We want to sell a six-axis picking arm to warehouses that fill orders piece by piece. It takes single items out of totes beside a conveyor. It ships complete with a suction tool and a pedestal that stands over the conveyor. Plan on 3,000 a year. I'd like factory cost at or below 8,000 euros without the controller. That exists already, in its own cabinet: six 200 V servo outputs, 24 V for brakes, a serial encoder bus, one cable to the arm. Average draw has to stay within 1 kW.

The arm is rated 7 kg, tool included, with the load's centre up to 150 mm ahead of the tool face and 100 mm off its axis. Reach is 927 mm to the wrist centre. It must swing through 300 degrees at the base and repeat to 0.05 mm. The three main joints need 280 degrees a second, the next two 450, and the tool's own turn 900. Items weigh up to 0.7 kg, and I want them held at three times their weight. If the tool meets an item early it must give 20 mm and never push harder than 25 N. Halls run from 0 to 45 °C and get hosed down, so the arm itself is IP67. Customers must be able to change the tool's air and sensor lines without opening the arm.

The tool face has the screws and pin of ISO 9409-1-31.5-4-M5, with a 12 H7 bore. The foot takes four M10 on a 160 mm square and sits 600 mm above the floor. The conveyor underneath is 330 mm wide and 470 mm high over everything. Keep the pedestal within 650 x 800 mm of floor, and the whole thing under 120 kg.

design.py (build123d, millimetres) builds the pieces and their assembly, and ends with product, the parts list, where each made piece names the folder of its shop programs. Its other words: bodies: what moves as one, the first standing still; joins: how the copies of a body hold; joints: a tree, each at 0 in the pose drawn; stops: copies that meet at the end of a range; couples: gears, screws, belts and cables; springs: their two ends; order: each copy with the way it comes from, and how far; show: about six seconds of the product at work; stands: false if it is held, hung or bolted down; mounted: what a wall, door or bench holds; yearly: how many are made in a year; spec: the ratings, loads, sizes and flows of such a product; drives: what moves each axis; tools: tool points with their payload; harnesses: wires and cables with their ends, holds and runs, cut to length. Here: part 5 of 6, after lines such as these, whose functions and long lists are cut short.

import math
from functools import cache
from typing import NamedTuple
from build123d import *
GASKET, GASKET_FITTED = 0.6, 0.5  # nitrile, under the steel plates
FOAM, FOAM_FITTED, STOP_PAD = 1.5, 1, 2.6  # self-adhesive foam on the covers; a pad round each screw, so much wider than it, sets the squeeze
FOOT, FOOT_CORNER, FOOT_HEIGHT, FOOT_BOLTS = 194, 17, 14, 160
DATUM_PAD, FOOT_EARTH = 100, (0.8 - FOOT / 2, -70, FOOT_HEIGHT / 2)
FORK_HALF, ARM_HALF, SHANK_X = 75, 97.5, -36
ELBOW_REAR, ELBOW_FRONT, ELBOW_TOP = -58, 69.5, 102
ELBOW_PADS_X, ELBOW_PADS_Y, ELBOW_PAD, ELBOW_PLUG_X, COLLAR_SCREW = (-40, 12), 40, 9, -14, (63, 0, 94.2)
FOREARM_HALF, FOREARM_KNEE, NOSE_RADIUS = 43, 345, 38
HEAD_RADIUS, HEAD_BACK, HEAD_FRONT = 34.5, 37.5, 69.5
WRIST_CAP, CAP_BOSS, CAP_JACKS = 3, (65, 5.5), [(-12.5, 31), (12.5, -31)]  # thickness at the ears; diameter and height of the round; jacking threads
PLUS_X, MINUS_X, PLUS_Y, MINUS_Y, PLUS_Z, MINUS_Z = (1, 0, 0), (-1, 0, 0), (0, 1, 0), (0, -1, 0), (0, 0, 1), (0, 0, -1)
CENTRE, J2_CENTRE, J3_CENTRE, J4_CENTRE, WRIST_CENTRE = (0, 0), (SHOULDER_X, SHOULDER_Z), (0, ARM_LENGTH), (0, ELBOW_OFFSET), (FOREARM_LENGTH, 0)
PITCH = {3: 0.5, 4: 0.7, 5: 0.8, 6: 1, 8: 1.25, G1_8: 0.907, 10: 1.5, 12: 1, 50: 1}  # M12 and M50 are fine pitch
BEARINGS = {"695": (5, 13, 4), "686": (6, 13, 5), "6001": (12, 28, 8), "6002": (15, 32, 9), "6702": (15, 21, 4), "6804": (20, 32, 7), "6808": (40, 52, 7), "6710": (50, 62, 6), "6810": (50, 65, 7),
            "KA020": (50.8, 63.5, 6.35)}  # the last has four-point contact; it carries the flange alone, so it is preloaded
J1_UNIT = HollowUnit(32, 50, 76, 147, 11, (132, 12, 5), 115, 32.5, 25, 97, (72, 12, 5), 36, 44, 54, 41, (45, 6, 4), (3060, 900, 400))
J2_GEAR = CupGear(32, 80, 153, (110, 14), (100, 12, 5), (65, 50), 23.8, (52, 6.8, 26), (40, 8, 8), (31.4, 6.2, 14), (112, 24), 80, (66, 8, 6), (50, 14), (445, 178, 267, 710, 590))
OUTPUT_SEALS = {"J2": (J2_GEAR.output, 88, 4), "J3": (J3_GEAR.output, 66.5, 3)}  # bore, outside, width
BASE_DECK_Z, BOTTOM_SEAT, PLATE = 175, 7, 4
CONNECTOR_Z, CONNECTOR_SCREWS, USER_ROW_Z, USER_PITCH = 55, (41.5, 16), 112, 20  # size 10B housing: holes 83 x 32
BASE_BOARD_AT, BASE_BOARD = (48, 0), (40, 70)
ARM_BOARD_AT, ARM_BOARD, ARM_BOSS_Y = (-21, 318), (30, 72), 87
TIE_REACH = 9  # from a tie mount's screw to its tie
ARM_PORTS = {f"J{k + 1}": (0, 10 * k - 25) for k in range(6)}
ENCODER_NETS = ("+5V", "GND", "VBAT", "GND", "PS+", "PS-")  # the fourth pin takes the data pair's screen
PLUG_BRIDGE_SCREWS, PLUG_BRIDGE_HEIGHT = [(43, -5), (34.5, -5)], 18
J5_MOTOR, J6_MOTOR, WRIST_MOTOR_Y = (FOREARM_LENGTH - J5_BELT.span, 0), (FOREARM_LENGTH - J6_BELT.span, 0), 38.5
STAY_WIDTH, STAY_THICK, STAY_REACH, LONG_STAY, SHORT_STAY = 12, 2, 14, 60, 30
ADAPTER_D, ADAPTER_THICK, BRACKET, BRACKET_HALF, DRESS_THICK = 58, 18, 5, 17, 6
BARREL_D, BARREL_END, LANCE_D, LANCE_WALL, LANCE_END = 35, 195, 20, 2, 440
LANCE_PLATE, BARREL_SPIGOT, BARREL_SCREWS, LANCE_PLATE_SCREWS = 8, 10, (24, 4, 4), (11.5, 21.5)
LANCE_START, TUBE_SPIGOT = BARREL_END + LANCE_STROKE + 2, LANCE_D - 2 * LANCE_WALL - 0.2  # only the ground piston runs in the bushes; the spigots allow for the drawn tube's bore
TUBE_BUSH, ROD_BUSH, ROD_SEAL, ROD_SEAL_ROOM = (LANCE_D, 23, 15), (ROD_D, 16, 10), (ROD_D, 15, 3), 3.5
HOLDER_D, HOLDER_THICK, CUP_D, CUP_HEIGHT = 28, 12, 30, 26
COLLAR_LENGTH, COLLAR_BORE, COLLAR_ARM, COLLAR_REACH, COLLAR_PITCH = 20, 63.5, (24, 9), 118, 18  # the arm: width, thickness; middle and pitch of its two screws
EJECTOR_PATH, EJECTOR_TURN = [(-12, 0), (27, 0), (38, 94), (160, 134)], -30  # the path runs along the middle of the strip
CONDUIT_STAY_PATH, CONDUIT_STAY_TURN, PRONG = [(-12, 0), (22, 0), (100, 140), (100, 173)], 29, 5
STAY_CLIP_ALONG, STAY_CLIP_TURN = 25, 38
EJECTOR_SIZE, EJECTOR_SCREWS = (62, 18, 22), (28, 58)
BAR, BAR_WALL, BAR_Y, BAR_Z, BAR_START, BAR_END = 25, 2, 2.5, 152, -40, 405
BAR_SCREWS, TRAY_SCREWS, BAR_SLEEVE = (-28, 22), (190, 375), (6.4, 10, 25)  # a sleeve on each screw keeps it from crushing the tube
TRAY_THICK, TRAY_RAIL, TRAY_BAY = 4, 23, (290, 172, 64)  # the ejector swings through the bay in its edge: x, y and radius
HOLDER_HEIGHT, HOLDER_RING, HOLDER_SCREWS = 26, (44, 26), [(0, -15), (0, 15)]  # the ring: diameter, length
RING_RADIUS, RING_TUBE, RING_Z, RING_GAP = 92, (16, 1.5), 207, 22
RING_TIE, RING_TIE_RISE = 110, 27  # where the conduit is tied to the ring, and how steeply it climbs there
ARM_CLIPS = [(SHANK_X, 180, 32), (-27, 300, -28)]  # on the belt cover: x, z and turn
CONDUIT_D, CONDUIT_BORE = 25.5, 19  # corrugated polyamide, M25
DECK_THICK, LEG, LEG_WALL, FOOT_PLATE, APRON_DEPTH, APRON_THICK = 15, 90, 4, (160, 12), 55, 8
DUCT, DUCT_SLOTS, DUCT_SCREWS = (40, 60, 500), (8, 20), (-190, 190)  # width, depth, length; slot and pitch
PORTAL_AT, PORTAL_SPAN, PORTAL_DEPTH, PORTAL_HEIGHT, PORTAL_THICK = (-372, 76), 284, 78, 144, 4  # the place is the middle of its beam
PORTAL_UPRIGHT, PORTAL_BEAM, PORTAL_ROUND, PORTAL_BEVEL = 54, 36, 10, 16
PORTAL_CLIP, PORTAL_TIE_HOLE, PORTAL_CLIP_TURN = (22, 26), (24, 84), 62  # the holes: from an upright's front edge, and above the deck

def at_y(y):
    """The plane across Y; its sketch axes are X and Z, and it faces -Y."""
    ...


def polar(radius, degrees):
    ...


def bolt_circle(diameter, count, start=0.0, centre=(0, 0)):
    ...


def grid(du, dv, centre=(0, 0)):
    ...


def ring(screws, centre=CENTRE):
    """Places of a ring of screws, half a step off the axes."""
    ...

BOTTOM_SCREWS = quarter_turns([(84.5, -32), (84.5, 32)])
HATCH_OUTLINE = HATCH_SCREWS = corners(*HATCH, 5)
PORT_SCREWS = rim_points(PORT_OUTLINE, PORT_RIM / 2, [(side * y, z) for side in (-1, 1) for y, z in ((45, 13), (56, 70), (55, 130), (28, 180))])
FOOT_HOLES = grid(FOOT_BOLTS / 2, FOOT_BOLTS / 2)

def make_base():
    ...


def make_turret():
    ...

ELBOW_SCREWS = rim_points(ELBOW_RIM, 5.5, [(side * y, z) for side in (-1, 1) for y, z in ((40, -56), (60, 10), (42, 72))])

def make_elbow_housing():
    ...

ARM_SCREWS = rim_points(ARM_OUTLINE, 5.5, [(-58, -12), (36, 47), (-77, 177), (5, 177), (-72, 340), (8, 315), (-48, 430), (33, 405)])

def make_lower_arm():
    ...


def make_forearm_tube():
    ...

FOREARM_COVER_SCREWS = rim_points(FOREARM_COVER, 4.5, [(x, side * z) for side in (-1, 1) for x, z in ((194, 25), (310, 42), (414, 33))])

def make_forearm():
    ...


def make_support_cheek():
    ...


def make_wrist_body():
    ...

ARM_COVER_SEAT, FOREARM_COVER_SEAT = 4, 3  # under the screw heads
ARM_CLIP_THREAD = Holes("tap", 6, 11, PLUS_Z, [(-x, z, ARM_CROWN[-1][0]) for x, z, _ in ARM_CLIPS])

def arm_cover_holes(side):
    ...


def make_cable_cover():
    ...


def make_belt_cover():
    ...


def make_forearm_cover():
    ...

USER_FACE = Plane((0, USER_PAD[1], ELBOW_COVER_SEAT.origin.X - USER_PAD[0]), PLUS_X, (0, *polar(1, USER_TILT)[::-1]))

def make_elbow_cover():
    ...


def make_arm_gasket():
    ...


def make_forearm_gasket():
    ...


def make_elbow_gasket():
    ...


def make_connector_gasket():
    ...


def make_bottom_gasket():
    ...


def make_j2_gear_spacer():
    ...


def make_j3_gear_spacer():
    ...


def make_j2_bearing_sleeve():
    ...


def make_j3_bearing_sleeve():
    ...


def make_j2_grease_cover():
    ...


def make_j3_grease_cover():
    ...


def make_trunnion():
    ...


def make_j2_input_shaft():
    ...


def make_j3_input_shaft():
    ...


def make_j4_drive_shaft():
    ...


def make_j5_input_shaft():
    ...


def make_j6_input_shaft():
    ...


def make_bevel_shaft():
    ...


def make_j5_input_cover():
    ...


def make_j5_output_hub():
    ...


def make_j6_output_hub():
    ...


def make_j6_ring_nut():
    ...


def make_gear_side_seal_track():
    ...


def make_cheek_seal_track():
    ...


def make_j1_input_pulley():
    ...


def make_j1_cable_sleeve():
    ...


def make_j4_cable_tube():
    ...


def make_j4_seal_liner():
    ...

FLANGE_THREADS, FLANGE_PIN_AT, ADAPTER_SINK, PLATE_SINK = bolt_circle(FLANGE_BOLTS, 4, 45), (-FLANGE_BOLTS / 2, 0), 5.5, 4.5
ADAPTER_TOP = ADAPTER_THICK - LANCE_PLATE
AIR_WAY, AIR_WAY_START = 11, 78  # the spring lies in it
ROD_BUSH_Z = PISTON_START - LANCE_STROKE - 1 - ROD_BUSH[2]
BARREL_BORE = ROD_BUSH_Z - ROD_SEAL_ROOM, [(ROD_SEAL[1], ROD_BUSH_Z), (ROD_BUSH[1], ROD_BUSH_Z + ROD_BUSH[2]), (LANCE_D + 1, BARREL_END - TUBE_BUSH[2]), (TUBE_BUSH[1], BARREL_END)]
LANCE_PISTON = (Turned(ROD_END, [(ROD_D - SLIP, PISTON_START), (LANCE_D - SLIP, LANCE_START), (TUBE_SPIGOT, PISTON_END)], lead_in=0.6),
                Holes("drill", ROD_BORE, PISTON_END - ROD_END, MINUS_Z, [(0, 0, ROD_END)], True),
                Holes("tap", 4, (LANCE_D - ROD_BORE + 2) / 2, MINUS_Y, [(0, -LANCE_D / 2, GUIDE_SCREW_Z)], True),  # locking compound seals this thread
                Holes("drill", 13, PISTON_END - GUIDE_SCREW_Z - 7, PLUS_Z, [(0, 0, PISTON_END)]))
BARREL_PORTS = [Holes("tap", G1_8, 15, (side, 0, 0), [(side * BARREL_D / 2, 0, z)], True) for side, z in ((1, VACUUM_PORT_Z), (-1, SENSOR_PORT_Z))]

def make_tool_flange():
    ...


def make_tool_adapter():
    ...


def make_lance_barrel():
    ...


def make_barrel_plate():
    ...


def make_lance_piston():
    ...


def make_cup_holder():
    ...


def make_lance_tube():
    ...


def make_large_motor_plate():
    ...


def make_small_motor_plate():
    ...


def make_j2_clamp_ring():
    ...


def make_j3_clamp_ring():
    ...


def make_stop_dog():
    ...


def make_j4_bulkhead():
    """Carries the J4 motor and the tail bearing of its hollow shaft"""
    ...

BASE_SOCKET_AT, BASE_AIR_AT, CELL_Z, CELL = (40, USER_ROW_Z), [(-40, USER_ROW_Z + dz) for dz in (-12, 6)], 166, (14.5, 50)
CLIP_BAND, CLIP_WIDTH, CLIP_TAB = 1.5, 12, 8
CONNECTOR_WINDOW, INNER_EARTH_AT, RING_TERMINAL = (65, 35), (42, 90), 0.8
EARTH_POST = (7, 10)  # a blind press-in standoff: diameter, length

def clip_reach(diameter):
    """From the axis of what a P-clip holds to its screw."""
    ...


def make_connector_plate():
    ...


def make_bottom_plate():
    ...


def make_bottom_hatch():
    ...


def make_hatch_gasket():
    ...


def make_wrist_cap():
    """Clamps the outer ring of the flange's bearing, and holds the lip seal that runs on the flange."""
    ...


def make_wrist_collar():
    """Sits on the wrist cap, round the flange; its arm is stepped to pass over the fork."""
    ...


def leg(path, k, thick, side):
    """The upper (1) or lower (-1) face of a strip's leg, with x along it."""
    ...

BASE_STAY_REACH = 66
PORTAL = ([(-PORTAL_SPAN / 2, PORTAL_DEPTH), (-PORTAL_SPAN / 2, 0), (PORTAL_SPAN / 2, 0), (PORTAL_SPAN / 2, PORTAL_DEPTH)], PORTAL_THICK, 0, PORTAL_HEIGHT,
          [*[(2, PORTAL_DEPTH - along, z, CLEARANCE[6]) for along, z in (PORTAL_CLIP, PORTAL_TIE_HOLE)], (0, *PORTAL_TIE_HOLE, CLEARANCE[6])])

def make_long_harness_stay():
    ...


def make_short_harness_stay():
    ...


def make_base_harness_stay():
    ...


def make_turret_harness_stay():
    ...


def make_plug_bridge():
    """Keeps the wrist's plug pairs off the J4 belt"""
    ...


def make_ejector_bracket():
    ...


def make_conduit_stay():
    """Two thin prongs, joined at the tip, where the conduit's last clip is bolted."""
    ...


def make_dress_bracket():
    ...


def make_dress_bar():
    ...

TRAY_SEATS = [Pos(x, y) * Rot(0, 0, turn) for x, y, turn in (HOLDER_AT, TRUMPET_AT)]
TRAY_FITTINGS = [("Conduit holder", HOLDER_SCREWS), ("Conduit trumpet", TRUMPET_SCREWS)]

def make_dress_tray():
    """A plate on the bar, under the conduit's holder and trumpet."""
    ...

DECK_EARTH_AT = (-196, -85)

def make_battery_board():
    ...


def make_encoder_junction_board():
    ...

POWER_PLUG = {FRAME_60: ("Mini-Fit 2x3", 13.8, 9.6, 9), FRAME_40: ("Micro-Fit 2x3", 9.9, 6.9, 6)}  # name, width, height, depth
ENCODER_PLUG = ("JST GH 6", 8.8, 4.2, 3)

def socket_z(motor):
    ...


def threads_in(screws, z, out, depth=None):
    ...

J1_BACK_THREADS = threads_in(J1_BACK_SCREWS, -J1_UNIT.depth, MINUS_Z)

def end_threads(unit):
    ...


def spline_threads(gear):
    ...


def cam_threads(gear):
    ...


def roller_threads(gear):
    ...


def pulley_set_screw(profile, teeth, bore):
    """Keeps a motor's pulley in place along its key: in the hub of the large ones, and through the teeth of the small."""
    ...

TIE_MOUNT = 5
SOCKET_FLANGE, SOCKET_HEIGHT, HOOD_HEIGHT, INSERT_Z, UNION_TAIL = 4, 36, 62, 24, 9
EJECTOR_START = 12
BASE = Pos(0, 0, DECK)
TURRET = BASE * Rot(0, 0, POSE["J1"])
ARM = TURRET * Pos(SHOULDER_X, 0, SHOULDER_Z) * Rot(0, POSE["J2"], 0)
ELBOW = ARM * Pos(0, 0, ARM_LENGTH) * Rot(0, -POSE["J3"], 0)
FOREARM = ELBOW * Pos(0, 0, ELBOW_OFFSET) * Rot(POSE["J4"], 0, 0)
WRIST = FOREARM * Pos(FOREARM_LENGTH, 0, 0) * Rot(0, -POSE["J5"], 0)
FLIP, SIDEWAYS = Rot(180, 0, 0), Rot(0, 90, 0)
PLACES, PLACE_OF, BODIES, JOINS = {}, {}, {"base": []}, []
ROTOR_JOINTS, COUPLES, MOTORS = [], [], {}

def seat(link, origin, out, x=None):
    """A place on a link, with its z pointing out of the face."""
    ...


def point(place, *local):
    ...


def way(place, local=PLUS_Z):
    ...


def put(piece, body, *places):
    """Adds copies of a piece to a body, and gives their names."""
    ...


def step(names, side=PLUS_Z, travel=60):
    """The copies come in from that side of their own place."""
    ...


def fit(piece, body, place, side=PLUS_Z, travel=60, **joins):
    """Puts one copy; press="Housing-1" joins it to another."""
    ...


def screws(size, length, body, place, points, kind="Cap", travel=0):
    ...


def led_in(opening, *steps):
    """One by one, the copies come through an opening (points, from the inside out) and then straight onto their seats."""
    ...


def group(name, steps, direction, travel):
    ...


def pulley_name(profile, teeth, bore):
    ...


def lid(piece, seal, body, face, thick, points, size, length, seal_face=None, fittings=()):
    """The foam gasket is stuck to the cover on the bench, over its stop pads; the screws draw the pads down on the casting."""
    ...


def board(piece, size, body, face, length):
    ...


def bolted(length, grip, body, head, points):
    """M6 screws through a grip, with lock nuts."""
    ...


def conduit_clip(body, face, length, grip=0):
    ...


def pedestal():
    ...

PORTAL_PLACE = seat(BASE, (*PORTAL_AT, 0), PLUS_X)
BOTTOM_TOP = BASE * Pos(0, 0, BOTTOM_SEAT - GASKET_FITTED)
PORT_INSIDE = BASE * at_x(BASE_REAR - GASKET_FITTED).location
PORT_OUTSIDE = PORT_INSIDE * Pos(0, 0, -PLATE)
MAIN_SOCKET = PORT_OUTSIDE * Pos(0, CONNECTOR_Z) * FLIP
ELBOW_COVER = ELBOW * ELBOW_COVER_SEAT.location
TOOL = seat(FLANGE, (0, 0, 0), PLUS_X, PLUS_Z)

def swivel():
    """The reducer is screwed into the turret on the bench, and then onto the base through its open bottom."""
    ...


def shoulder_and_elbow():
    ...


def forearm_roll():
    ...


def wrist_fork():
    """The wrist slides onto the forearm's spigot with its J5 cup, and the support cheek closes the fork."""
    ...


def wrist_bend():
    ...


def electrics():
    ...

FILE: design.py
def covers():
    tray = [fit("Bottom plate", "base", BOTTOM_TOP * Pos(0, 0, -PLATE)),
            fit("Bottom gasket", "base", BOTTOM_TOP * Pos(0, 0, (GASKET_FITTED - GASKET) / 2)),
            fit("Hatch gasket", "base", BOTTOM_TOP * Pos(0, 0, (GASKET_FITTED - GASKET) / 2)), fit("Bottom hatch", "base", BOTTOM_TOP * Pos(0, 0, GASKET_FITTED)),
            screws(4, 10, "base", BOTTOM_TOP * Pos(0, 0, -PLATE) * FLIP, HATCH_SCREWS, "Button"),
            *board("Battery board", BASE_BOARD, "base", BOTTOM_TOP * Pos(*BASE_BOARD_AT), 10)]
    post = PORT_OUTSIDE * Pos(*INNER_EARTH_AT, EARTH_POST[1])
    clip = PORT_INSIDE * Pos(0, CELL_Z - clip_reach(CELL[0])) * Rot(0, 0, -90)
    panel = [fit("Connector plate", "base", PORT_OUTSIDE),
             fit("Connector gasket", "base", PORT_INSIDE * Pos(0, 0, (GASKET_FITTED - GASKET) / 2)),
             fit("Main socket", "base", MAIN_SOCKET), screws(4, 8, "base", MAIN_SOCKET * Pos(0, 0, SOCKET_FLANGE), grid(*CONNECTOR_SCREWS)),
             fit("User socket", "base", PORT_OUTSIDE * Pos(*BASE_SOCKET_AT) * FLIP),
             *[fit("Air union", "base", PORT_OUTSIDE * Pos(*at) * FLIP) for at in BASE_AIR_AT],
             fit("Earth post", "base", post, press="Connector plate-1"), fit("Earth screw M4", "base", post * Pos(0, 0, RING_TERMINAL)),
             fit("Cell clip", "base", clip), fit("Backup cell", "base", clip * Pos(-clip_reach(CELL[0]), 0, CELL[0] / 2 + CLIP_BAND + 0.05), PLUS_Y, clamp="Cell clip-1"),
             screws(4, 8, "base", clip * Pos(0, 0, 2 * CLIP_BAND), [CENTRE])]
    steps = [*group("bottom plate", tray, MINUS_Z, 80), screws(4, 10, "base", BOTTOM_TOP * Pos(0, 0, -PLATE) * FLIP, BOTTOM_SCREWS, "Button"),
             *group("connector plate", panel, MINUS_X, 60), screws(4, 10, "base", PORT_OUTSIDE * Rot(0, 180, 0), PORT_SCREWS, "Button")]
    steps += lid("Cable cover", "Arm gasket", "lower arm", ARM * at_y(-ARM_HALF).location, ARM_COVER_SEAT, ARM_SCREWS, 4, 12)
    steps += lid("Belt cover", "Arm gasket", "lower arm", seat(ARM, (0, ARM_HALF, 0), PLUS_Y, MINUS_X), ARM_COVER_SEAT, arm_cover_holes(-1).at, 4, 12, seal_face=ARM * at_y(ARM_HALF + FOAM_FITTED).location)
    for side in (MINUS_Y, PLUS_Y):
        steps += lid("Forearm cover", "Forearm gasket", "forearm", seat(FOREARM, Vector(side) * FOREARM_HALF, side), FOREARM_COVER_SEAT, FOREARM_COVER_SCREWS, 3, 10)
    pad = ELBOW_COVER * USER_FACE.location
    sockets = [fit("User socket", "elbow", pad * Rot(0, 0, 30)), *[fit("Air union", "elbow", pad * Pos(side * USER_PITCH, 0) * Rot(0, 0, 30)) for side in (-1, 1)]]
    steps += lid("Elbow cover", "Elbow gasket", "elbow", ELBOW_COVER * Pos(0, 0, -FOAM_FITTED), ARM_COVER_SEAT, ELBOW_SCREWS, 4, 12, fittings=sockets)
    return steps + [fit("Pipe plug", "elbow", ELBOW * Pos(ELBOW_PLUG_X, 0, ELBOW_TOP)), screws(5, 10, "elbow", ELBOW * Pos(COLLAR_SCREW), [CENTRE], "Button")]


COLLAR_PAD = seat(WRIST, (HEAD_FRONT + WRIST_CAP + COLLAR_LENGTH, COLLAR_REACH, 0), PLUS_X, PLUS_Z)
EJECTOR_PLACE = COLLAR_PAD * Pos(0, 0, BRACKET / 2) * Rot(0, 0, EJECTOR_TURN)
STAY_PLACE = COLLAR_PAD * Pos(0, 0, 1.5 * BRACKET) * Rot(0, 0, 180 + CONDUIT_STAY_TURN)
EJECTOR = EJECTOR_PLACE * leg(EJECTOR_PATH, 2, BRACKET, -1).location


def wrist_brackets():
    ejector = [fit("Ejector bracket", "wrist", EJECTOR_PLACE), fit("Vacuum ejector", "wrist", EJECTOR),
               screws(4, 12, "wrist", EJECTOR * Pos(0, 0, -BRACKET) * FLIP, [(along, 0) for along in EJECTOR_SCREWS], "Button")]
    conduit = [fit("Conduit stay", "wrist", STAY_PLACE),
               *conduit_clip("wrist", STAY_PLACE * leg(CONDUIT_STAY_PATH, 2, BRACKET, -1).location * Pos(STAY_CLIP_ALONG, 0) * Rot(0, 0, -90 - STAY_CLIP_TURN), 16, BRACKET)]
    return [*group("ejector", ejector, way(COLLAR_PAD), 60), *group("conduit stay", conduit, way(COLLAR_PAD), 60),
            screws(5, 20, "wrist", COLLAR_PAD * Pos(0, 0, 2 * BRACKET), bolt_circle(COLLAR_PITCH, 2, 90))]


def lance():
    holder = TOOL * Pos(0, 0, LANCE_END)
    cup, under = holder * Pos(0, 0, HOLDER_THICK), TOOL * Pos(0, 0, ADAPTER_THICK) * FLIP
    barrel_steps = [fit("Lance barrel", "flange", TOOL), fit("Lance spring", "flange", TOOL * Pos(0, 0, AIR_WAY_START), travel=130),
                    # The seal's lips face the bush, so the outside air presses them on.
                    fit("Rod seal", "flange", TOOL * Pos(0, 0, BARREL_BORE[0] + ROD_SEAL[2]) * FLIP, MINUS_Z, 80, press="Lance barrel-1"),
                    *[fit(piece, "flange", TOOL * Pos(0, 0, z), travel=80, press="Lance barrel-1") for piece, z in (("Rod bush", ROD_BUSH_Z), ("Tube bush", BARREL_END - TUBE_BUSH[2]))],
                    fit("Barrel plate", "flange", under), screws(4, 16, "flange", under * Pos(0, 0, LANCE_PLATE - PLATE_SINK), ring(BARREL_SCREWS))]
    plunger = [fit("Lance tube", "plunger", TOOL * Pos(0, 0, LANCE_START)),  # its ends are bonded airtight with retaining compound
               fit("Lance piston", "plunger", TOOL, MINUS_Z, glue="Lance tube-1"), fit("Cup holder", "plunger", holder, glue="Lance tube-1"),
               step(put("Suction cup fitting", "plunger", cup) + put("Suction cup", "plunger", cup))]
    return [fit("Tool adapter", "flange", TOOL), screws(5, 12, "flange", TOOL * Pos(0, 0, ADAPTER_TOP - ADAPTER_SINK), FLANGE_THREADS),
            *group("barrel", barrel_steps, way(TOOL), 40), screws(4, 16, "flange", TOOL * Pos(0, 0, ADAPTER_THICK), grid(*LANCE_PLATE_SCREWS)),
            *group("plunger", plunger, way(TOOL), 80), fit("Guide screw", "plunger", seat(TOOL, LANCE_PISTON[2].at[0], MINUS_Y), travel=20),
            fit("Vacuum fitting", "flange", seat(TOOL, BARREL_PORTS[0].at[0], PLUS_X), travel=12),
            fit("Vacuum sensor", "flange", seat(TOOL, BARREL_PORTS[1].at[0], MINUS_X), travel=12)]


def through_bar(head, thick, places):
    """Bolts a plate of that thickness to the dress bar."""
    points, wall = [(x, 0) for x in places], thick + BAR_WALL
    return [step(put("Bar sleeve", "elbow", *[head * Pos(*at, -wall) * FLIP for at in points]), PLUS_Z, BAR_SLEEVE[2]), *bolted(40, wall + BAR_SLEEVE[2], "elbow", head, points)]

def dress_pack():
    bar, tray = ELBOW * Pos(0, BAR_Y, BAR_Z), ELBOW * Pos(0, 0, BAR_Z + BAR / 2)
    steps = [fit("Dress bracket", "elbow", ELBOW * Pos(0, -ELBOW_PADS_Y, ELBOW_TOP + DRESS_THICK / 2) * Rot(0, 0, 90)),
             screws(8, 16, "elbow", ELBOW * Pos(0, -ELBOW_PADS_Y, ELBOW_TOP + DRESS_THICK), [(x, 0) for x in ELBOW_PADS_X]),
             fit("Dress bar", "elbow", bar),
             *through_bar(seat(bar, (0, -BAR / 2 - DRESS_THICK, 0), MINUS_Y), DRESS_THICK, BAR_SCREWS)]
    bench = [fit("Dress tray", "elbow", tray)]
    for place, (piece, points) in zip(TRAY_SEATS, TRAY_FITTINGS):
        bench += [fit(piece, "elbow", tray * place * Pos(0, 0, TRAY_THICK)), screws(5, 12, "elbow", tray * place * FLIP, points)]
    steps += [*group("dress tray", bench, way(tray), 60), *through_bar(tray * Pos(0, BAR_Y, TRAY_THICK), TRAY_THICK, TRAY_SCREWS)]
    for at, (*_, turn) in zip(ARM_CLIP_THREAD.at, ARM_CLIPS):
        steps += conduit_clip("lower arm", PLACE_OF["Belt cover-1"] * Pos(*at) * Rot(0, 0, turn), 12)
    return steps + conduit_clip("base", PORTAL_PLACE * leg(PORTAL[0], 2, PORTAL_THICK, 1).location * Pos(PORTAL_DEPTH - PORTAL_CLIP[0], PORTAL_CLIP[1]) * Rot(0, 0, -PORTAL_CLIP_TURN), 16, PORTAL_THICK)


ARM_STEPS = swivel() + shoulder_and_elbow() + forearm_roll() + wrist_fork() + wrist_bend() + electrics()
WIRED_AFTER = ARM_STEPS[-1]["put"][-1]
ARM_STEPS += covers()
ORDER = [*pedestal(), *group("arm", ARM_STEPS, PLUS_Z, 100),
         *[bolt for x, y in FOOT_HOLES for bolt in led_in([point(BASE, x, 2 * y, 50)], fit("Washer M10", "base", BASE * Pos(x, y, FOOT_HEIGHT), travel=10), screws(10, 30, "base", BASE * Pos(x, y, FOOT_HEIGHT + 2), [CENTRE]))],
         fit("Earth screw M4", "base", seat(BASE, FOOT_EARTH, MINUS_X) * Pos(0, 0, RING_TERMINAL)), fit("Earth screw M6", "base", BASE * Pos(*DECK_EARTH_AT, RING_TERMINAL)),
         fit("Main plug", "base", MAIN_SOCKET, travel=30), *lance(), *wrist_brackets(), *dress_pack()]
DRESSED_AFTER = ORDER[-1]["put"][-1]
ORDER.append(fit("Cable duct lid", "base", PLACE_OF["Cable duct-1"]))


# ---------------------------------------------------------------- wiring
# The controller stands in a cabinet of its own, with the six drivers, the brake outputs and the stop circuit that cuts them.
#   200 V three-phase, one driver an axis (J1 and J3 2.5 A, J2 4.4 A, J4 to J6 1.5 A): controller cable, main socket, arm harness
#   24 V, one output a brake (0.4 A each): the same way
#   5 V, 0.6 A, and the serial pair of the six encoders: the same way to the battery board, and on to the junction board. The pair is
#   twisted and screened throughout; its longest stub takes 4 ns, against edges of 100 ns at 2.5 Mbit/s
#   3.6 V for the encoders' turn counters: backup cell, battery board, encoder bus
#   24 V, 0.05 A and the signal of the vacuum sensor, and 5 bar for the ejector: from the cell's cabinet through the dress pack
#   The cabinet's valve starts and stops the ejector; shut, the cup fills through the silencer and lets go
#   Earth: main socket to base casting, turret and each motor; base casting to connector plate, and from its foot to the pedestal
#   User lines, not connected here: 17 wires and two hoses from the connector plate to the elbow cover
# Across J1 to J4 the fine-stranded PTFE wires lie loose and greased, with no cover, and are tied with the axis in the middle of its range.
# J1 and J4 twist them over 290 mm along the axis; at J2 and J3 they make a loop round the axis, which winds up and out.
MOTOR_WIRE = {750: ("AWG20", 4.4), 400: ("AWG22", 2.5), 150: ("AWG24", 1.5)}
POWER_PINS = (("U", "red"), ("V", "white"), ("W", "blue"), ("PE", "green-yellow"), ("BK+", "yellow"), ("BK-", "grey"))
ENCODER_COLOURS = ("red", "black", "orange")
USER_WIRES = 17
POWER_PAIRS = {"lower": (("J2", "J3"), "2x6"), "upper": (("J4", "J5", "J6"), "2x10"), "roll": (("J4",), "2x3"), "wrist": (("J5", "J6"), "2x6")}  # inline plugs


def lead(link, *points):
    return [point(link, *p) for p in points]


def end(copy, by, place, **more):
    """A harness end; it leaves along the place's z, and its pins run along y."""
    return {"on": copy, "by": by, "at": point(place, 0, 0, 0), "out": way(place), "row": way(place, PLUS_Y), **more}


def ring_end(screw, out):
    place = PLACE_OF[screw]
    return {"on": screw, "by": f"ring {screw.split()[-1][:2]}", "at": point(place, 0, 0, -RING_TERMINAL), "out": out, "row": way(place)}


def open_end(at, out):
    return {"by": "open", "at": point(BASE, *at), "out": out}


def motor_end(axis, power):
    motor, case, parts = MOTORS[axis]
    face, pitch = motor.frame.sockets
    return end(parts[2], (POWER_PLUG[motor.frame] if power else ENCODER_PLUG)[0], case * Pos(face, pitch if power else -pitch, socket_z(motor)) * SIDEWAYS, keyed="by length and label")


def port(copy, reference):
    return {"board": copy, "ref": reference, "keyed": "by colour and label"}


def inline(by, place, side, mate, body, **more):
    """One half of a plug pair that lies along the place's z."""
    return {"by": by, "at": point(place, 0, 0, 0), "out": way(place, (0, 0, side)), "row": way(place, PLUS_Y), "mates": mate, "body": body, **more}


def stay_tie(copy, height, offset, reach=STAY_REACH):
    """A cable tie round a stay's upright and the bundle beside it."""
    return {"tie": copy, "at": point(PLACE_OF[copy], reach + STAY_THICK / 2 + offset, 0, height), "along": way(PLACE_OF[copy])}


def turret_tie(along):
    return {"tie": TURRET_STAY, "at": point(PLACE_OF[TURRET_STAY], along, 0, STAY_THICK + 6), "along": PLUS_Z}


def mount_tie(number, aside, height):
    place = PLACE_OF[f"Tie mount-{number}"]
    return {"tie": f"Tie mount-{number}", "at": point(place, TIE_REACH + aside, 0, TIE_MOUNT + height), "along": way(place, PLUS_Y)}


def clip_hold(number):
    place = PLACE_OF[f"Conduit clip-{number}"]
    return {"by": f"Conduit clip-{number}", "at": point(place, -clip_reach(CONDUIT_D), 0, CONDUIT_D / 2 + CLIP_BAND), "along": way(place, PLUS_Y)}


def power_wires(start, first, finish, second, *axes):
    """Six wires an axis, between two ends; their pins count on from first and second."""
    wires = []
    for k, axis in enumerate(axes):
        size, amps = MOTOR_WIRE[MOTORS[axis][0].watts]
        wires += [["PE" if net == "PE" else f"{axis} {net}", f"{start}.{first + 6 * k + pin}", f"{finish}.{second + 6 * k + pin}",
                   f"{size if pin < 5 else 'AWG24'} {colour} flex PTFE", amps if pin < 4 else 0.4 * (pin > 4)] for pin, (net, colour) in enumerate(POWER_PINS, 1)]
    return wires


def encoder_wires(start, finish, encoders=1):
    return [[net, f"{start}.{pin}", f"{finish}.{pin}", f"AWG26 {colour} flex PTFE", 0.1 * encoders if pin < 3 else 0.01] for pin, (net, colour) in enumerate(zip(ENCODER_NETS, ENCODER_COLOURS), 1)]


def data_pair(start, finish, pins=(4, 5, 6)):
    cores = [[ENCODER_NETS[to - 1], str(pin), str(to), colour, 0.01] for pin, to, colour in zip(pins, (4, 5, 6), ("grey", "blue", "white"))]
    return {"kind": "3x0.05 screened robot cable, twisted pair and drain", "d": 2.2, "from": start, "to": finish, "cores": cores}


def encoder_lead(axis, header, length, points):
    return {"name": f"{axis} encoder lead", "after": WIRED_AFTER, "ends": {"board": header, "encoder": motor_end(axis, False)},
            "runs": [tied("board", length, *points, "encoder")], "wires": encoder_wires("board", "encoder"), "cables": [data_pair("board", "encoder")]}


def tied(*via):
    return {"via": via, "cover": "ties"}


def later(places, after=WIRED_AFTER):
    return {name: {**place, "after": after} for name, place in places.items()}


def hose(outside, inside, start, finish):
    return {"kind": f"black PU hose {outside}x{inside}", "d": outside, "from": start, "to": finish}


BATTERY_BOARD, JUNCTION_BOARD = "Battery board-1", "Encoder junction board-1"
BASE_STAY, TURRET_STAY, ELBOW_STAY, USER_STAY, FOREARM_STAY = "Base harness stay-1", "Turret harness stay-1", "Short harness stay-1", "Long harness stay-1", "Short harness stay-2"
# The harness parts in the base, in the cable cheek and under the elbow cover, so that the belts of J1 and J4 come off over its plugs.
PAIR_PLACES = {"lower": (seat(BASE, (-32, 48, 56), PLUS_X), "base"), "upper": (seat(BASE, (-28, 62, 56), PLUS_X), "base"),
               "roll": (seat(ARM, (-58, -101, 322), PLUS_Z, PLUS_Y), "lower arm"), "wrist": (seat(ARM, (-60, -89, 318), PLUS_Z, PLUS_Y), "lower arm")}


def power_pairs(side, other, *names):
    return {name: inline(f"Micro-Fit {POWER_PAIRS[name][1]}", PAIR_PLACES[name][0], side, f"{other}.{name}", PAIR_PLACES[name][1]) for name in names}


BASE_HARNESS = {
    "name": "Base harness", "after": WIRED_AFTER,
    "ends": {"main": end("Main socket-1", "solder", MAIN_SOCKET * Pos(0, 0, INSERT_Z) * FLIP, pins={str(k + 1): point(MAIN_SOCKET, 4 * (k // 6 - 3), 4 * (k % 6 - 2.5), INSERT_Z) for k in range(43)}),
             "earth": ring_end("Earth screw M4-1", MINUS_X), "bus in": port(BATTERY_BOARD, "J1"), "J1 power": motor_end("J1", True), **power_pairs(-1, "Arm harness", "lower", "upper")},
    "holds": {"fan": {"at": point(BASE, -78, 44, 52), "along": PLUS_X}},
    "runs": [tied("main", 95, *lead(BASE, (-106, 18, 55), (-94, 38, 54)), "fan"),
             ["fan", 42, "lower"], ["fan", 52, "upper"],
             ["fan", 95, *lead(BASE, (-50, 52, 30), (-34, 68, 21)), "earth"],
             ["fan", 135, *lead(BASE, (-48, 40, 28), (-16, 32, 22), (-12, 12, 27)), "J1 power"],
             ["fan", 235, *lead(BASE, (-45, 38, 74), (0, 36, 90), (40, 5, 85), (48, -20, 50)), "bus in"]],
    "wires": [*power_wires("main", 0, "J1 power", 0, "J1"), *power_wires("main", 6, "lower", 0, *POWER_PAIRS["lower"][0]), *power_wires("main", 18, "upper", 0, *POWER_PAIRS["upper"][0]),
              *[[ENCODER_NETS[k], f"main.{37 + k}", f"bus in.{k + 1}", f"AWG24 {ENCODER_COLOURS[k]} PTFE", 0.6] for k in (0, 1)],
              ["PE", "main.42", "upper.19", "AWG20 green-yellow PTFE"], ["PE", "main.43", "earth.1", "AWG18 green-yellow PTFE"]],
    "cables": [data_pair("main", "bus in", (41, 39, 40))],
}

# It is tied to the turret's stay on the bench, and fed through the J2 trunnion and down through J1. Stay and earth ring are screwed on
# through the trunnion, so the harness is changed with only the cable cover and the bottom plate off.
ARM_HARNESS = {
    "name": "Arm harness", "after": WIRED_AFTER,
    "ends": {"turret earth": ring_end("Earth screw M4-3", way(TURRET, (-0.6, 0, -0.8))), **power_pairs(1, "Base harness", "lower", "upper"), **power_pairs(-1, "Elbow harness", "roll", "wrist"),
             "bus out": port(BATTERY_BOARD, "J3"), "junction": port(JUNCTION_BOARD, "J1"), **{f"{axis} power": motor_end(axis, True) for axis in ("J2", "J3")}},
    "holds": {"base": stay_tie(BASE_STAY, 33, 6, BASE_STAY_REACH), "turret": turret_tie(21), "shoulder": mount_tie(1, 0, 4.5), "shank": mount_tie(2, 0, 3.5)},
    "runs": [["lower", 95, *lead(BASE, (-4, 42, 48), (0, 22, 30), (0, 4, 34)), "base"],
             ["upper", 110, *lead(BASE, (4, 54, 50), (8, 24, 29), (2, 4, 33)), "base"],
             ["bus out", 135, *lead(BASE, (46, 4, 56), (28, 4, 62), (18, 3, 34), (4, 2, 30)), "base"],
             ["base", 335, *lead(BASE, (0, 2, 130), (0, 2, 240), (-16, -2, 272), (0, -14, 300)), "turret"],
             ["turret earth", 70, *lead(TURRET, (31, -20, 312), (22, -22, 310)), "turret"],
             ["turret", 340, *lead(TURRET, (28, -28, 364), (52, -30, 367), (73, -31, 345), (71, -33, 317), (50, -36, 304), (34, -48, 318), (36, -72, 328)), *lead(ARM, (-3, -93, 8), (-12, -101, 35)), "shoulder"],
             ["shoulder", 150, *lead(ARM, (-26, -94, 130), (-28, -86, 182), (-28, -72, 184)), "J2 power"],
             tied("shoulder", 205, *lead(ARM, (-22, -94, 130), (-14, -84, 180), (-20, -45, 180), (-42, -24, 176)), "J3 power"),
             tied("shoulder", 220, *lead(ARM, (-50, -95, 175)), "shank"),
             ["shank", 75, *lead(ARM, (-54, -98, 296), (-34, -107, 295)), "junction"],
             ["shank", 42, "roll"], ["shank", 38, "wrist"]],
    "wires": [*power_wires("lower", 0, "J2 power", 0, "J2"), *power_wires("lower", 6, "J3 power", 0, "J3"),
              *power_wires("upper", 0, "roll", 0, "J4"), *power_wires("upper", 6, "wrist", 0, *POWER_PAIRS["wrist"][0]),
              ["PE", "upper.19", "turret earth.1", "AWG20 green-yellow flex PTFE"], *encoder_wires("bus out", "junction", 5)],
    "cables": [data_pair("bus out", "junction")],
}

WRIST_AXES, BRIDGE = POWER_PAIRS["upper"][0], PLACE_OF["Plug bridge-1"]


def bridge_pairs(side, other):
    """The wrist's power and its two encoders part on the plug bridge."""
    pairs = (("power", "Micro-Fit 2x6", 0, 6), ("J5 signal", "DF11 2x3", -6, 14), ("J6 signal", "DF11 2x3", 6, 14))
    return {name: inline(plug, BRIDGE * Pos(58, aside, PLUG_BRIDGE_HEIGHT + height) * SIDEWAYS, side, f"{other}.{name}", "elbow", keyed="by colour and label") for name, plug, aside, height in pairs}


# It is tied to its stay on the bench and goes in with the J4 bulkhead; the J4 motor is plugged through its window.
ELBOW_HARNESS = {
    "name": "Elbow harness", "after": "@bulkhead",
    "ends": {**later({**power_pairs(1, "Arm harness", "roll", "wrist"), **bridge_pairs(1, "Wrist harness"), **{f"{axis} port": port(JUNCTION_BOARD, axis) for axis in WRIST_AXES}}),
             "J4 power": motor_end("J4", True), "J4 encoder": motor_end("J4", False)},
    "holds": {"elbow": stay_tie(ELBOW_STAY, 25, 5.5), **later({"crook": mount_tie(3, 0, 4)})},
    "runs": [["roll", 60, "crook"], ["wrist", 64, "crook"],
             *[[f"{axis} port", length, *lead(ARM, (-32, -107, ARM_BOARD_AT[1] + ARM_PORTS[axis][1] + 3), (-42, -100, 358)), "crook"] for axis, length in zip(WRIST_AXES, (75, 70, 60))],
             ["crook", 370, *lead(ARM, (-22, -99, 408), (10, -99, 416), (31, -99, 443), (20, -101, 472), (-8, -104, 474), (-18, -102, 452), (-4, -88, 440)), *lead(ELBOW, (4, -60, -4), (14, -42, 14), (-2, -34, 38)), "elbow"],
             ["elbow", 105, *lead(ELBOW, (-45, -24, 33), (-34, -14, 17), (-8, -8, 16)), "J4 power"],
             ["elbow", 104, *lead(ELBOW, (-45, -25, 33), (-34, -19, 19), (-12, -19, 20), (7, -18, 22)), "J4 encoder"],
             *[["elbow", length, *lead(ELBOW, (-66, -34, 39), (x + 4, -39, 22), (x, -38, 2)), name] for name, x, length in (("power", -82, 100), ("J5 signal", -88, 110), ("J6 signal", -88, 100))]],
    "wires": [*power_wires("roll", 0, "J4 power", 0, "J4"), *power_wires("wrist", 0, "power", 0, "J5", "J6"),
              *encoder_wires("J4 port", "J4 encoder"), *[wire for axis in WRIST_AXES[1:] for wire in encoder_wires(f"{axis} port", f"{axis} signal")]],
    "cables": [data_pair("J4 port", "J4 encoder"), *[data_pair(f"{axis} port", f"{axis} signal") for axis in WRIST_AXES[1:]]],
}

# It is threaded through the cable tube from the rear. Unplugged, its short tail passes through the J4 belt.
WRIST_HARNESS = {
    "name": "Wrist harness", "after": WIRED_AFTER,
    "ends": {**bridge_pairs(-1, "Elbow harness"), **{f"{axis} encoder": motor_end(axis, False) for axis in WRIST_AXES[1:]},
             **{f"{axis} power": {**motor_end(axis, True), "fitted_in_place": True} for axis in WRIST_AXES[1:]}},
    "holds": {"bridge": {"tie": "Plug bridge-1", "at": point(BRIDGE, 26, 0, PLUG_BRIDGE_HEIGHT + 5), "along": way(BRIDGE, PLUS_X)}, "forearm": stay_tie(FOREARM_STAY, 22, 4.5)},
    "runs": [["power", 24, "bridge"], ["J5 signal", 33, "bridge"], ["J6 signal", 33, "bridge"],
             ["bridge", 410, *lead(ELBOW, (-82, 36, 6), (-86, 35, 30), (-95, 16, 40), (-80, 0, 40), (100, 0, 40)), "forearm"],
             *[["forearm", length, *lead(FOREARM, (220, 0, 23), (x - 14, side * 12, 33), (x - 5, side * 28, 33)), f"{axis} {kind}"]
               for axis, side, (x, _), length in (("J5", -1, J5_MOTOR, 130), ("J6", 1, J6_MOTOR, 88)) for kind in ("power", "encoder")]],
    "wires": [*power_wires("power", 0, "J5 power", 0, "J5"), *power_wires("power", 6, "J6 power", 0, "J6"),
              *[wire for axis in WRIST_AXES[1:] for wire in encoder_wires(f"{axis} signal", f"{axis} encoder")]],
    "cables": [data_pair(f"{axis} signal", f"{axis} encoder") for axis in WRIST_AXES[1:]],
}

USER_PLUG, USER_PAIRS = "DF11 2x9", {"base": seat(BASE, (-40, 50, 104), PLUS_X), "elbow": seat(ELBOW, (-26, 10, 70), MINUS_Y, PLUS_Z)}


def user_wires(start, finish):
    return [[f"USER{pin}", f"{start}.{pin}", f"{finish}.{pin}", "AWG28 grey flex PTFE", 0.3] for pin in range(1, USER_WIRES + 1)]


def tail_end(copy, by, depth, **more):
    return end(copy, by, PLACE_OF[copy] * Pos(0, 0, -depth) * FLIP, **more)


def user_pigtail(where, socket, length, points):
    """A user socket's own wires; their housing goes on when the socket is screwed home."""
    return {"name": f"User {where} lead", "after": WIRED_AFTER,
            "ends": {"socket": tail_end(socket, "lead", 8, pitch=0.4), "plug": inline(USER_PLUG, USER_PAIRS[where], -1, f"User lines.{where} plug", where, fitted_in_place=True)},
            "runs": [["socket", length, *points, "plug"]], "wires": user_wires("socket", "plug")}


USER_LINES = {
    "name": "User lines", "after": WIRED_AFTER,
    "ends": {**{f"{where} plug": inline(USER_PLUG, place, 1, f"User {where} lead.plug", where) for where, place in USER_PAIRS.items()},
             **{f"{where} air {n}": tail_end(f"Air union-{2 * k + n}", "fitting", UNION_TAIL) for k, where in enumerate(USER_PAIRS) for n in (1, 2)}},
    "holds": {"base": stay_tie(BASE_STAY, 33, -5.5, BASE_STAY_REACH), "turret": turret_tie(29.5),
              "shoulder": mount_tie(1, 9, 2), "shank": mount_tie(2, 8.5, 0), "crook": mount_tie(3, 8.5, 2), "elbow": stay_tie(USER_STAY, 54, 5.5)},
    "runs": [["base plug", 185, *lead(BASE, (-14, 40, 98), (-20, 12, 70), (-20, -10, 40), (-8, -13, 34)), "base"],
             ["base air 1", 165, *lead(BASE, (-60, -42, 88), (-34, -44, 48), (-16, -32, 31), (-2, -14, 36)), "base"],
             ["base air 2", 185, *lead(BASE, (-52, -42, 102), (-26, -46, 52), (-10, -34, 31), (0, -14, 36)), "base"],
             ["base", 350, *lead(BASE, (0, -8, 130), (-2, -8, 240), (-28, -16, 272), (-18, -22, 302)), "turret"],
             ["turret", 360, *lead(TURRET, (22, -26, 368), (52, -24, 375), (78, -20, 350), (76, -18, 316), (54, -24, 306), (42, -44, 318), (44, -72, 324)), *lead(ARM, (8, -93, 8), (0, -101, 35)), "shoulder"],
             tied("shoulder", 220, *lead(ARM, (-40, -95, 175)), "shank"),
             ["shank", 115, *lead(ARM, (-44, -90, 325), (-42, -95, 352)), "crook"],
             ["crook", 410, *lead(ARM, (-16, -99, 401), (18, -99, 409), (40, -99, 442), (26, -100, 479), (-12, -102, 482), (-27, -102, 455), (-6, -90, 435)), *lead(ELBOW, (8, -58, 6), (16, -42, 32), (14, -32, 64)), "elbow"],
             ["elbow", 55, *lead(ELBOW, (-22, -22, 72)), "elbow plug"],
             ["elbow", 135, *lead(ELBOW, (-14, -19, 84), (-26, 28, 84), (-55, USER_PITCH, 74), (-68, USER_PITCH, 67)), "elbow air 1"],
             ["elbow", 130, *lead(ELBOW, (-12, -22, 76), (-24, -2, 84), (-38, -2, 84), (-50, -18, 80), (-64, -32, 70), (-74, -26, 63)), "elbow air 2"]],
    "wires": user_wires("base plug", "elbow plug"),
    "cables": [hose(4, 2.5, f"base air {k}", f"elbow air {k}") for k in (1, 2)],
}

# The cell's own plug comes out with the connector plate. The cell is changed with the controller on, whose 5 V keeps the counts.
CELL_PAIR = seat(BASE, (-91, 42, 137), PLUS_Z)
CELL_LEADS = [
    {"name": "Cell lead", "after": WIRED_AFTER,
     "ends": {"cell": end("Backup cell-1", "lead", seat(PLACE_OF["Backup cell-1"], (0, CELL[1] / 2, 0), PLUS_Y)), "plug": inline("JST SM 2", CELL_PAIR, 1, "Cell extension.plug", "base")},
     "runs": [["cell", 70, *lead(BASE, (-76, 42, 166)), "plug"]],
     "wires": [["CELL1", "cell.1", "plug.1", "AWG26 red", 0.01], ["GND", "cell.2", "plug.2", "AWG26 black", 0.01]]},
    {"name": "Cell extension", "after": WIRED_AFTER,
     "ends": {"plug": inline("JST SM 2", CELL_PAIR, -1, "Cell lead.plug", "base"), "board": port(BATTERY_BOARD, "J4")},
     "runs": [{"via": ["plug", 255, *lead(BASE, (-88, 48, 108), (-60, 48, 84), (10, 56, 80), (40, 26, 55)), "board"], "cover": "twisted"}],
     "wires": [["CELL1", "plug.1", "board.1", "AWG26 red", 0.01], ["GND", "plug.2", "board.2", "AWG26 black", 0.01]]},
]

EJECTOR_PORTS = [seat(EJECTOR, (EJECTOR_START + 9, side * (EJECTOR_SIZE[1] / 2 + 8), EJECTOR_SIZE[2] / 2 + 3), (0, side, 0)) for side in (-1, 1)]


def tray_hold(piece):
    place = PLACE_OF[f"{piece}-1"]
    return {"by": f"{piece}-1", "at": point(place, 0, 0, HOLDER_HEIGHT), "along": way(place, PLUS_X)}


def beam_tie(y):
    """A cable tie round the portal's beam and the lines behind it."""
    return {"tie": "Cable portal-1", "at": point(BASE, PORTAL_AT[0] - PORTAL_THICK / 2 - 4.5, y, PORTAL_HEIGHT - PORTAL_BEAM / 2), "along": PLUS_Y}


CABLE_LANE, LINES_LANE, DUCT_FOOT = (-360, -279), (-335, -279), -DECK_THICK - DUCT[2] - 15  # where they go down the duct, side by side
# The conduit wraps on the ring at J1, and has a free loop at J2, at J3 and at the wrist. It ends on the wrist's head, so it follows J4 and J5
# but not J6: only the vacuum hose and the sensor's lead wind on the lance, one turn each way
# At the ends of the ranges the conduit bends on a radius of 30 or more, which it bears in setting up; picking stays within J4 -30 to 30 and J5 -90 to 0.
# Folded toward the dress bar, the lance or its brackets meet it 90 degrees from straight: the controller must stop short of that while the lance is on.
DRESS_PACK = {
    "name": "Dress pack", "after": DRESSED_AFTER,
    "ends": {"cell": open_end((LINES_LANE[0], LINES_LANE[1] - 70, DUCT_FOOT - 45), PLUS_Y), "ejector": end("Vacuum ejector-1", "fitting", EJECTOR_PORTS[1]),
             "sensor": end("Vacuum sensor-1", "lead", PLACE_OF["Vacuum sensor-1"] * Pos(0, 0, 24))},
    "holds": {"near": beam_tie(-20), "far": beam_tie(80), "portal": clip_hold(4),
              "ring": {"tie": "Guide bow-2", "at": point(TURRET, *polar(RING_RADIUS + 22, RING_TIE), RING_Z), "along": way(TURRET * Rot(0, 0, RING_TIE - 90) * Rot(0, -RING_TIE_RISE, 0), PLUS_X)},
              "shoulder": clip_hold(2), "shank": clip_hold(3), "holder": tray_hold("Conduit holder"), "trumpet": tray_hold("Conduit trumpet"), "stay": clip_hold(1)},
    "runs": [["cell", 1025, *lead(BASE, (*LINES_LANE, DUCT_FOOT), (*LINES_LANE, -DECK_THICK), (-345, -280, 90), (-365, -210, 185), (-385, -110, 160)), "near", 100, "far",
              200, *lead(BASE, (-385, 140, 105), (-390, 180, 50), (-365, 200, 28)), "portal"],
             {"via": ["portal", 785, *lead(BASE, (-280, 202, 72), (-258, 194, 135), (-295, 140, 225), (-255, 5, 250), (-200, -70, 230), (-175, -45, 180), (-150, 20, 150)), "ring",
                      400, *lead(TURRET, (35, 160, 240), (62, 215, 300)), *lead(ARM, (-5, 165, 90)), "shoulder", 147, *lead(ARM, (6, 131, 240)), "shank",
                      560, *lead(ARM, (-32, 137, 355)), *lead(ELBOW, (90, 280, 40), (105, 280, 130), (178, 183, 187)), "holder",
                      188, *lead(ELBOW, (242, 94, 195), (310, 99, 195)), "trumpet",
                      765, *lead(BASE, (543, 5, 316), (532, -61, 299), (505, -104, 290), (469, -116, 280), (425, -101, 268), (384, -70, 254), (337, -14, 197), (295, 120, 65)), "stay"],
              "cover": f"conduit {CONDUIT_BORE}"},
             ["stay", 330, *lead(BASE, (345, 165, -5), (410, 200, 20), (450, 190, 105)), "ejector"],
             ["stay", 350, *lead(BASE, (335, 135, -10), (340, 60, -35), (330, 0, 20), (335, -5, 90)), "sensor"]],
    "cables": [hose(6, 4, "cell", "ejector"),
               {"kind": "3x0.14 robot cable", "d": 3, "from": "cell", "to": "sensor", "cores": [["+24V", "1", "1", "brown", 0.05], ["0V", "2", "2", "blue", 0.05], ["VACUUM", "3", "3", "black", 0.01]]}],
}
VACUUM_HOSE = {
    "name": "Vacuum hose",
    "ends": {"ejector": end("Vacuum ejector-1", "fitting", EJECTOR_PORTS[0]), "lance": end("Vacuum fitting-1", "fitting", PLACE_OF["Vacuum fitting-1"] * Pos(0, 0, 14))},
    "runs": [["ejector", 400, *lead(BASE, (495, 80, 128), (480, -20, 140), (500, -65, 110), (510, -20, 100)), "lance"]], "cables": [hose(6, 4, "ejector", "lance")],
}
CONTROLLER_CABLE = {
    "name": "Controller cable", "after": "Main plug-1",
    "ends": {"arm": end("Main socket-1", "heavy-duty", MAIN_SOCKET * Pos(0, 0, SOCKET_HEIGHT + HOOD_HEIGHT + 20), drawn="Main plug-1"), "controller": open_end((*CABLE_LANE, DUCT_FOOT), PLUS_Z)},
    "runs": [["arm", 985, *lead(BASE, (-300, -5, 58), (-385, -80, 75), (-385, -195, 85), (-365, -265, 45), (*CABLE_LANE, -DECK_THICK)), "controller"]],
    "cables": [{"kind": "screened hybrid servo cable", "d": 17, "from": "arm", "to": "controller", "amps": 4.4}],
}
EARTH_LEADS = [
    {"name": "Earth link", "after": WIRED_AFTER, "ends": {"base": ring_end("Earth screw M4-2", MINUS_Y), "plate": ring_end("Earth screw M4-4", MINUS_Z)},
     "runs": [["base", 215, *lead(BASE, (0, 44, 18), (-50, 36, 18), (-86, 42, 30)), "plate"]], "wires": [["PE", "base.1", "plate.1", "AWG18 green-yellow PTFE"]]},
    {"name": "Earth lead", "ends": {"arm": ring_end("Earth screw M4-5", MINUS_Y), "deck": ring_end("Earth screw M6-1", PLUS_X)},
     "runs": [["arm", 115, *lead(BASE, (-108, -106, 6), (-135, -106, 4), (-160, -88, 3)), "deck"]], "wires": [["PE", "arm.1", "deck.1", "4 mm2 green"]]},
]
HARNESSES = [BASE_HARNESS, ARM_HARNESS, ELBOW_HARNESS, WRIST_HARNESS, USER_LINES, *CELL_LEADS,
             user_pigtail("base", "User socket-1", 100, lead(BASE, (-80, 40, 108), (-72, 46, 86), (-58, 50, 96))),
             user_pigtail("elbow", "User socket-2", 105, lead(ELBOW, (-66, 2, 69), (-48, 20, 72), (-32, 34, 69))),
             encoder_lead("J1", port(BATTERY_BOARD, "J2"), 150, lead(BASE, (46, -10, 48), (26, -24, 50), (2, -24, 30), (-16, -12, 28))),
             encoder_lead("J2", port(JUNCTION_BOARD, "J2"), 170, lead(ARM, (-10, -107, 292), (-20, -98, 250), (-42, -74, 190))),
             encoder_lead("J3", port(JUNCTION_BOARD, "J3"), 200, lead(ARM, (-8, -106, 300), (-14, -96, 250), (-26, -60, 195), (-28, -28, 182))),
             DRESS_PACK, VACUUM_HOSE, CONTROLLER_CABLE, *EARTH_LEADS]

# ---------------------------------------------------------------- product
def copies(piece, shape):
    return [place * shape for place in PLACES[piece]]


def made(material, finish, *names, **more):
    return {name: {"folder": name.lower().replace(" ", "_"), "material": material, "finish": finish, **more} for name in names}


def thread(male, size, z0, z1):
    return {"male": male, "d": size, "pitch": PITCH[size], "from": [0, 0, z0], "to": [0, 0, z1]}


def bought(name, material, finish, grams, *tapped_holes, male=None, **more):
    threads = [{"male": False, "d": holes.d, "pitch": PITCH[holes.d], "from": list(at), "to": list(Vector(at) - Vector(holes.out) * holes.depth)} for holes in tapped_holes for at in holes.at]
    if male:
        threads.append(thread(True, male[0], 0, -male[1]))
    return {"bought": name, "material": material, "finish": finish, "grams": grams, **({"threads": threads} if threads else {}), **more}


def motor_pieces(motor):
    name = f"AC servo motor {motor.watts} W 200 V, {motor.torque} N m, 6000 rpm, {motor.frame.side} frame, with 24 V holding brake {motor.brake_torque} N m and absolute encoder"
    looks = (("stator", "steel", "black paint"), ("rotor", "steel", "bright steel"), ("brake", "steel", "grey steel"), ("encoder", "PBT-GF30", "black plastic"))
    return {f"Motor {motor.watts} W {part}": bought(name, material, finish, grams) for (part, material, finish), grams in zip(looks, motor.grams)}


def unit_pieces(axis, unit):
    name = f"strain wave reducer, hollow unit {unit.size} with input flange, {unit.ratio} to 1, {unit.torque} N m, bore {unit.bore}"
    return {f"{axis} reducer housing": bought(name, "alloy steel", "grey steel", unit.grams[0], *[J1_BACK_THREADS] * (unit is J1_UNIT)),
            f"{axis} reducer output": bought(name, "bearing steel", "bright steel", unit.grams[1], threads_in(unit.output_screws, unit.face, PLUS_Z)),
            f"{axis} reducer input": bought(name, "alloy steel", "bright steel", unit.grams[2], end_threads(unit))}


def gear_pieces(axis, gear):
    name = f"strain wave reducer, {'high-torque ' * (gear is J2_GEAR)}cup set {gear.size}, {gear.screws[1]} bolts, {gear.ratio} to 1, {gear.torque} N m"
    return {f"{axis} circular spline": bought(name, "cast iron", "grey steel", gear.grams[0], spline_threads(gear)),
            f"{axis} flexspline": bought(name, "alloy steel", "bright steel", gear.grams[1]),
            f"{axis} wave generator": bought(name, "bearing steel", "bright steel", gear.grams[2], *cam_threads(gear))}


def roller_pieces(axis, gear):
    name = f"bolted crossed roller bearing {gear.bearing[0]} x {gear.bearing[1]}, pilot {gear.boss[2]}, with lip seal"
    return {f"{axis} output bearing outer ring": bought(name, "bearing steel", "bright steel", gear.grams[3]),
            f"{axis} output bearing inner ring": bought(name, "bearing steel", "bright steel", gear.grams[4], *roller_threads(gear)),
            f"{axis} output seal": bought(name, "rubber", "black rubber", OUTPUT_SEALS[axis][2])}


def bearing_pieces():
    pieces = {}
    for name, (bore, outside, width) in BEARINGS.items():
        kind = "four-point, preloaded 0 to 0.013, 4 kN" if name == "KA020" else "radial, sealed"
        for side, share in (("outer", 0.6), ("inner", 0.4)):
            thin = bought(f"thin section bearing {bore} x {outside} x {width}, {kind}", "bearing steel", "bright steel", round(share * (outside**2 - bore**2) * width / 240, 1))
            pieces[f"Bearing {name} {side} ring"] = thin if bore > 25 or name.startswith("67") else {"bought": f"BEARING {name}"}
    return pieces


def belt_piece(belt):
    pitch, width = belt.profile[:2]
    return bought(f"timing belt HTD {pitch}M, {width} wide, endless, {pitch * belt.teeth} long, {belt.teeth} teeth", "rubber", "black rubber", round(pitch**2 * width * belt.teeth / 1400), flexible=True)


def pulley_piece(profile, teeth, bore, grams, hub=None, threads=()):
    """A driven pulley names its hub; a motor's has a keyway and a set screw."""
    name = f"timing pulley HTD {profile.pitch}M, {teeth} teeth, {profile.width} mm belt, bore {bore}, " + (f"one flange, {hub}" if hub else "keyway")
    return {pulley_name(profile, teeth, bore): bought(name, "aluminium", "aluminium", grams, *(threads if hub else [pulley_set_screw(profile, teeth, bore)]))}


def seal_piece(size, grams):
    return bought("rotary shaft seal {} x {} x {}, type A, nbr".format(*size), "rubber", "black rubber", grams)


def screw_pieces():
    standards = {"Cap": "ISO4762", "Button": "ISO7380", "Set": "ISO4026"}
    return {piece: {"bought": f"{standards[piece.split()[0]]} {piece.split()[-1]}"} for piece in PLACES if piece.split()[0] in standards}


if __name__ == "__main__":
    assembly = Compound(children=[
        *copies("Base", make_base()),  # Base
        *copies("Turret", make_turret()),  # Turret
        *copies("Lower arm", make_lower_arm()),  # Lower arm
        *copies("Elbow housing", make_elbow_housing()),  # Elbow housing
        *copies("Forearm tube", make_forearm_tube()),  # Forearm tube
        *copies("Forearm", make_forearm()),  # Forearm
        *copies("Support cheek", make_support_cheek()),  # Support cheek
        *copies("Wrist body", make_wrist_body()),  # Wrist body
        *copies("Belt cover", make_belt_cover()),  # Belt cover
        *copies("Cable cover", make_cable_cover()),  # Cable cover
        *copies("Elbow cover", make_elbow_cover()),  # Elbow cover
        *copies("Forearm cover", make_forearm_cover()),  # Forearm cover
        *copies("Arm gasket", make_arm_gasket()),  # Arm gasket
        *copies("Elbow gasket", make_elbow_gasket()),  # Elbow gasket
        *copies("Forearm gasket", make_forearm_gasket()),  # Forearm gasket
        *copies("Connector gasket", make_connector_gasket()),  # Connector gasket
        *copies("Bottom gasket", make_bottom_gasket()),  # Bottom gasket
        *copies("Hatch gasket", make_hatch_gasket()),  # Hatch gasket
        *copies("Connector plate", make_connector_plate()),  # Connector plate
        *copies("Bottom plate", make_bottom_plate()),  # Bottom plate
        *copies("Bottom hatch", make_bottom_hatch()),  # Bottom hatch
        *copies("Large motor plate", make_large_motor_plate()),  # Large motor plate
        *copies("Small motor plate", make_small_motor_plate()),  # Small motor plate
        *copies("Long harness stay", make_long_harness_stay()),  # Long harness stay
        *copies("Short harness stay", make_short_harness_stay()),  # Short harness stay
        *copies("Base harness stay", make_base_harness_stay()),  # Base harness stay
        *copies("Turret harness stay", make_turret_harness_stay()),  # Turret harness stay
        *copies("Plug bridge", make_plug_bridge()),  # Plug bridge
        *copies("J2 input shaft", make_j2_input_shaft()),  # J2 input shaft
        *copies("J3 input shaft", make_j3_input_shaft()),  # J3 input shaft
        *copies("J5 input shaft", make_j5_input_shaft()),  # J5 input shaft
        *copies("J6 input shaft", make_j6_input_shaft()),  # J6 input shaft
        *copies("Bevel shaft", make_bevel_shaft()),  # Bevel shaft
        *copies("J2 clamp ring", make_j2_clamp_ring()),  # J2 clamp ring
        *copies("J3 clamp ring", make_j3_clamp_ring()),  # J3 clamp ring
        *copies("J5 output hub", make_j5_output_hub()),  # J5 output hub
        *copies("J6 output hub", make_j6_output_hub()),  # J6 output hub
        *copies("J6 ring nut", make_j6_ring_nut()),  # J6 ring nut
        *copies("Gear side seal track", make_gear_side_seal_track()),  # Gear side seal track
        *copies("Cheek seal track", make_cheek_seal_track()),  # Cheek seal track

        *copies("Trunnion", make_trunnion()),  # Trunnion
        *copies("Stop dog", make_stop_dog()),  # Stop dog
        *copies("Tool flange", make_tool_flange()),  # Tool flange
        *copies("Lance piston", make_lance_piston()),  # Lance piston
        *copies("J2 bearing sleeve", make_j2_bearing_sleeve()),  # J2 bearing sleeve
        *copies("J3 bearing sleeve", make_j3_bearing_sleeve()),  # J3 bearing sleeve
        *copies("J4 drive shaft", make_j4_drive_shaft()),  # J4 drive shaft
        *copies("J5 input cover", make_j5_input_cover()),  # J5 input cover
        *copies("J1 input pulley", make_j1_input_pulley()),  # J1 input pulley
        *copies("J2 gear spacer", make_j2_gear_spacer()),  # J2 gear spacer
        *copies("J3 gear spacer", make_j3_gear_spacer()),  # J3 gear spacer
        *copies("J2 grease cover", make_j2_grease_cover()),  # J2 grease cover
        *copies("J3 grease cover", make_j3_grease_cover()),  # J3 grease cover
        *copies("J4 bulkhead", make_j4_bulkhead()),  # J4 bulkhead
        *copies("J4 cable tube", make_j4_cable_tube()),  # J4 cable tube
        *copies("J4 seal liner", make_j4_seal_liner()),  # J4 seal liner
        *copies("Wrist cap", make_wrist_cap()),  # Wrist cap
        *copies("J1 cable sleeve", make_j1_cable_sleeve()),  # J1 cable sleeve
        *copies("Battery board", make_battery_board()),  # Battery board
        *copies("Encoder junction board", make_encoder_junction_board()),  # Encoder junction board
        *copies("Lance tube", make_lance_tube()),  # Lance tube
        *copies("Wrist collar", make_wrist_collar()),  # Wrist collar
        *copies("Dress tray", make_dress_tray()),  # Dress tray
        *copies("Dress bar", make_dress_bar()),  # Dress bar
        *copies("Tool adapter", make_tool_adapter()),  # Tool adapter
        *copies("Barrel plate", make_barrel_plate()),  # Barrel plate
        *copies("Lance barrel", make_lance_barrel()),  # Lance barrel
        *copies("Cup holder", make_cup_holder()),  # Cup holder
        *copies("Ejector bracket", make_ejector_bracket()),  # Ejector bracket
        *copies("Conduit stay", make_conduit_stay()),  # Conduit stay
        *copies("Dress bracket", make_dress_bracket()),  # Dress bracket
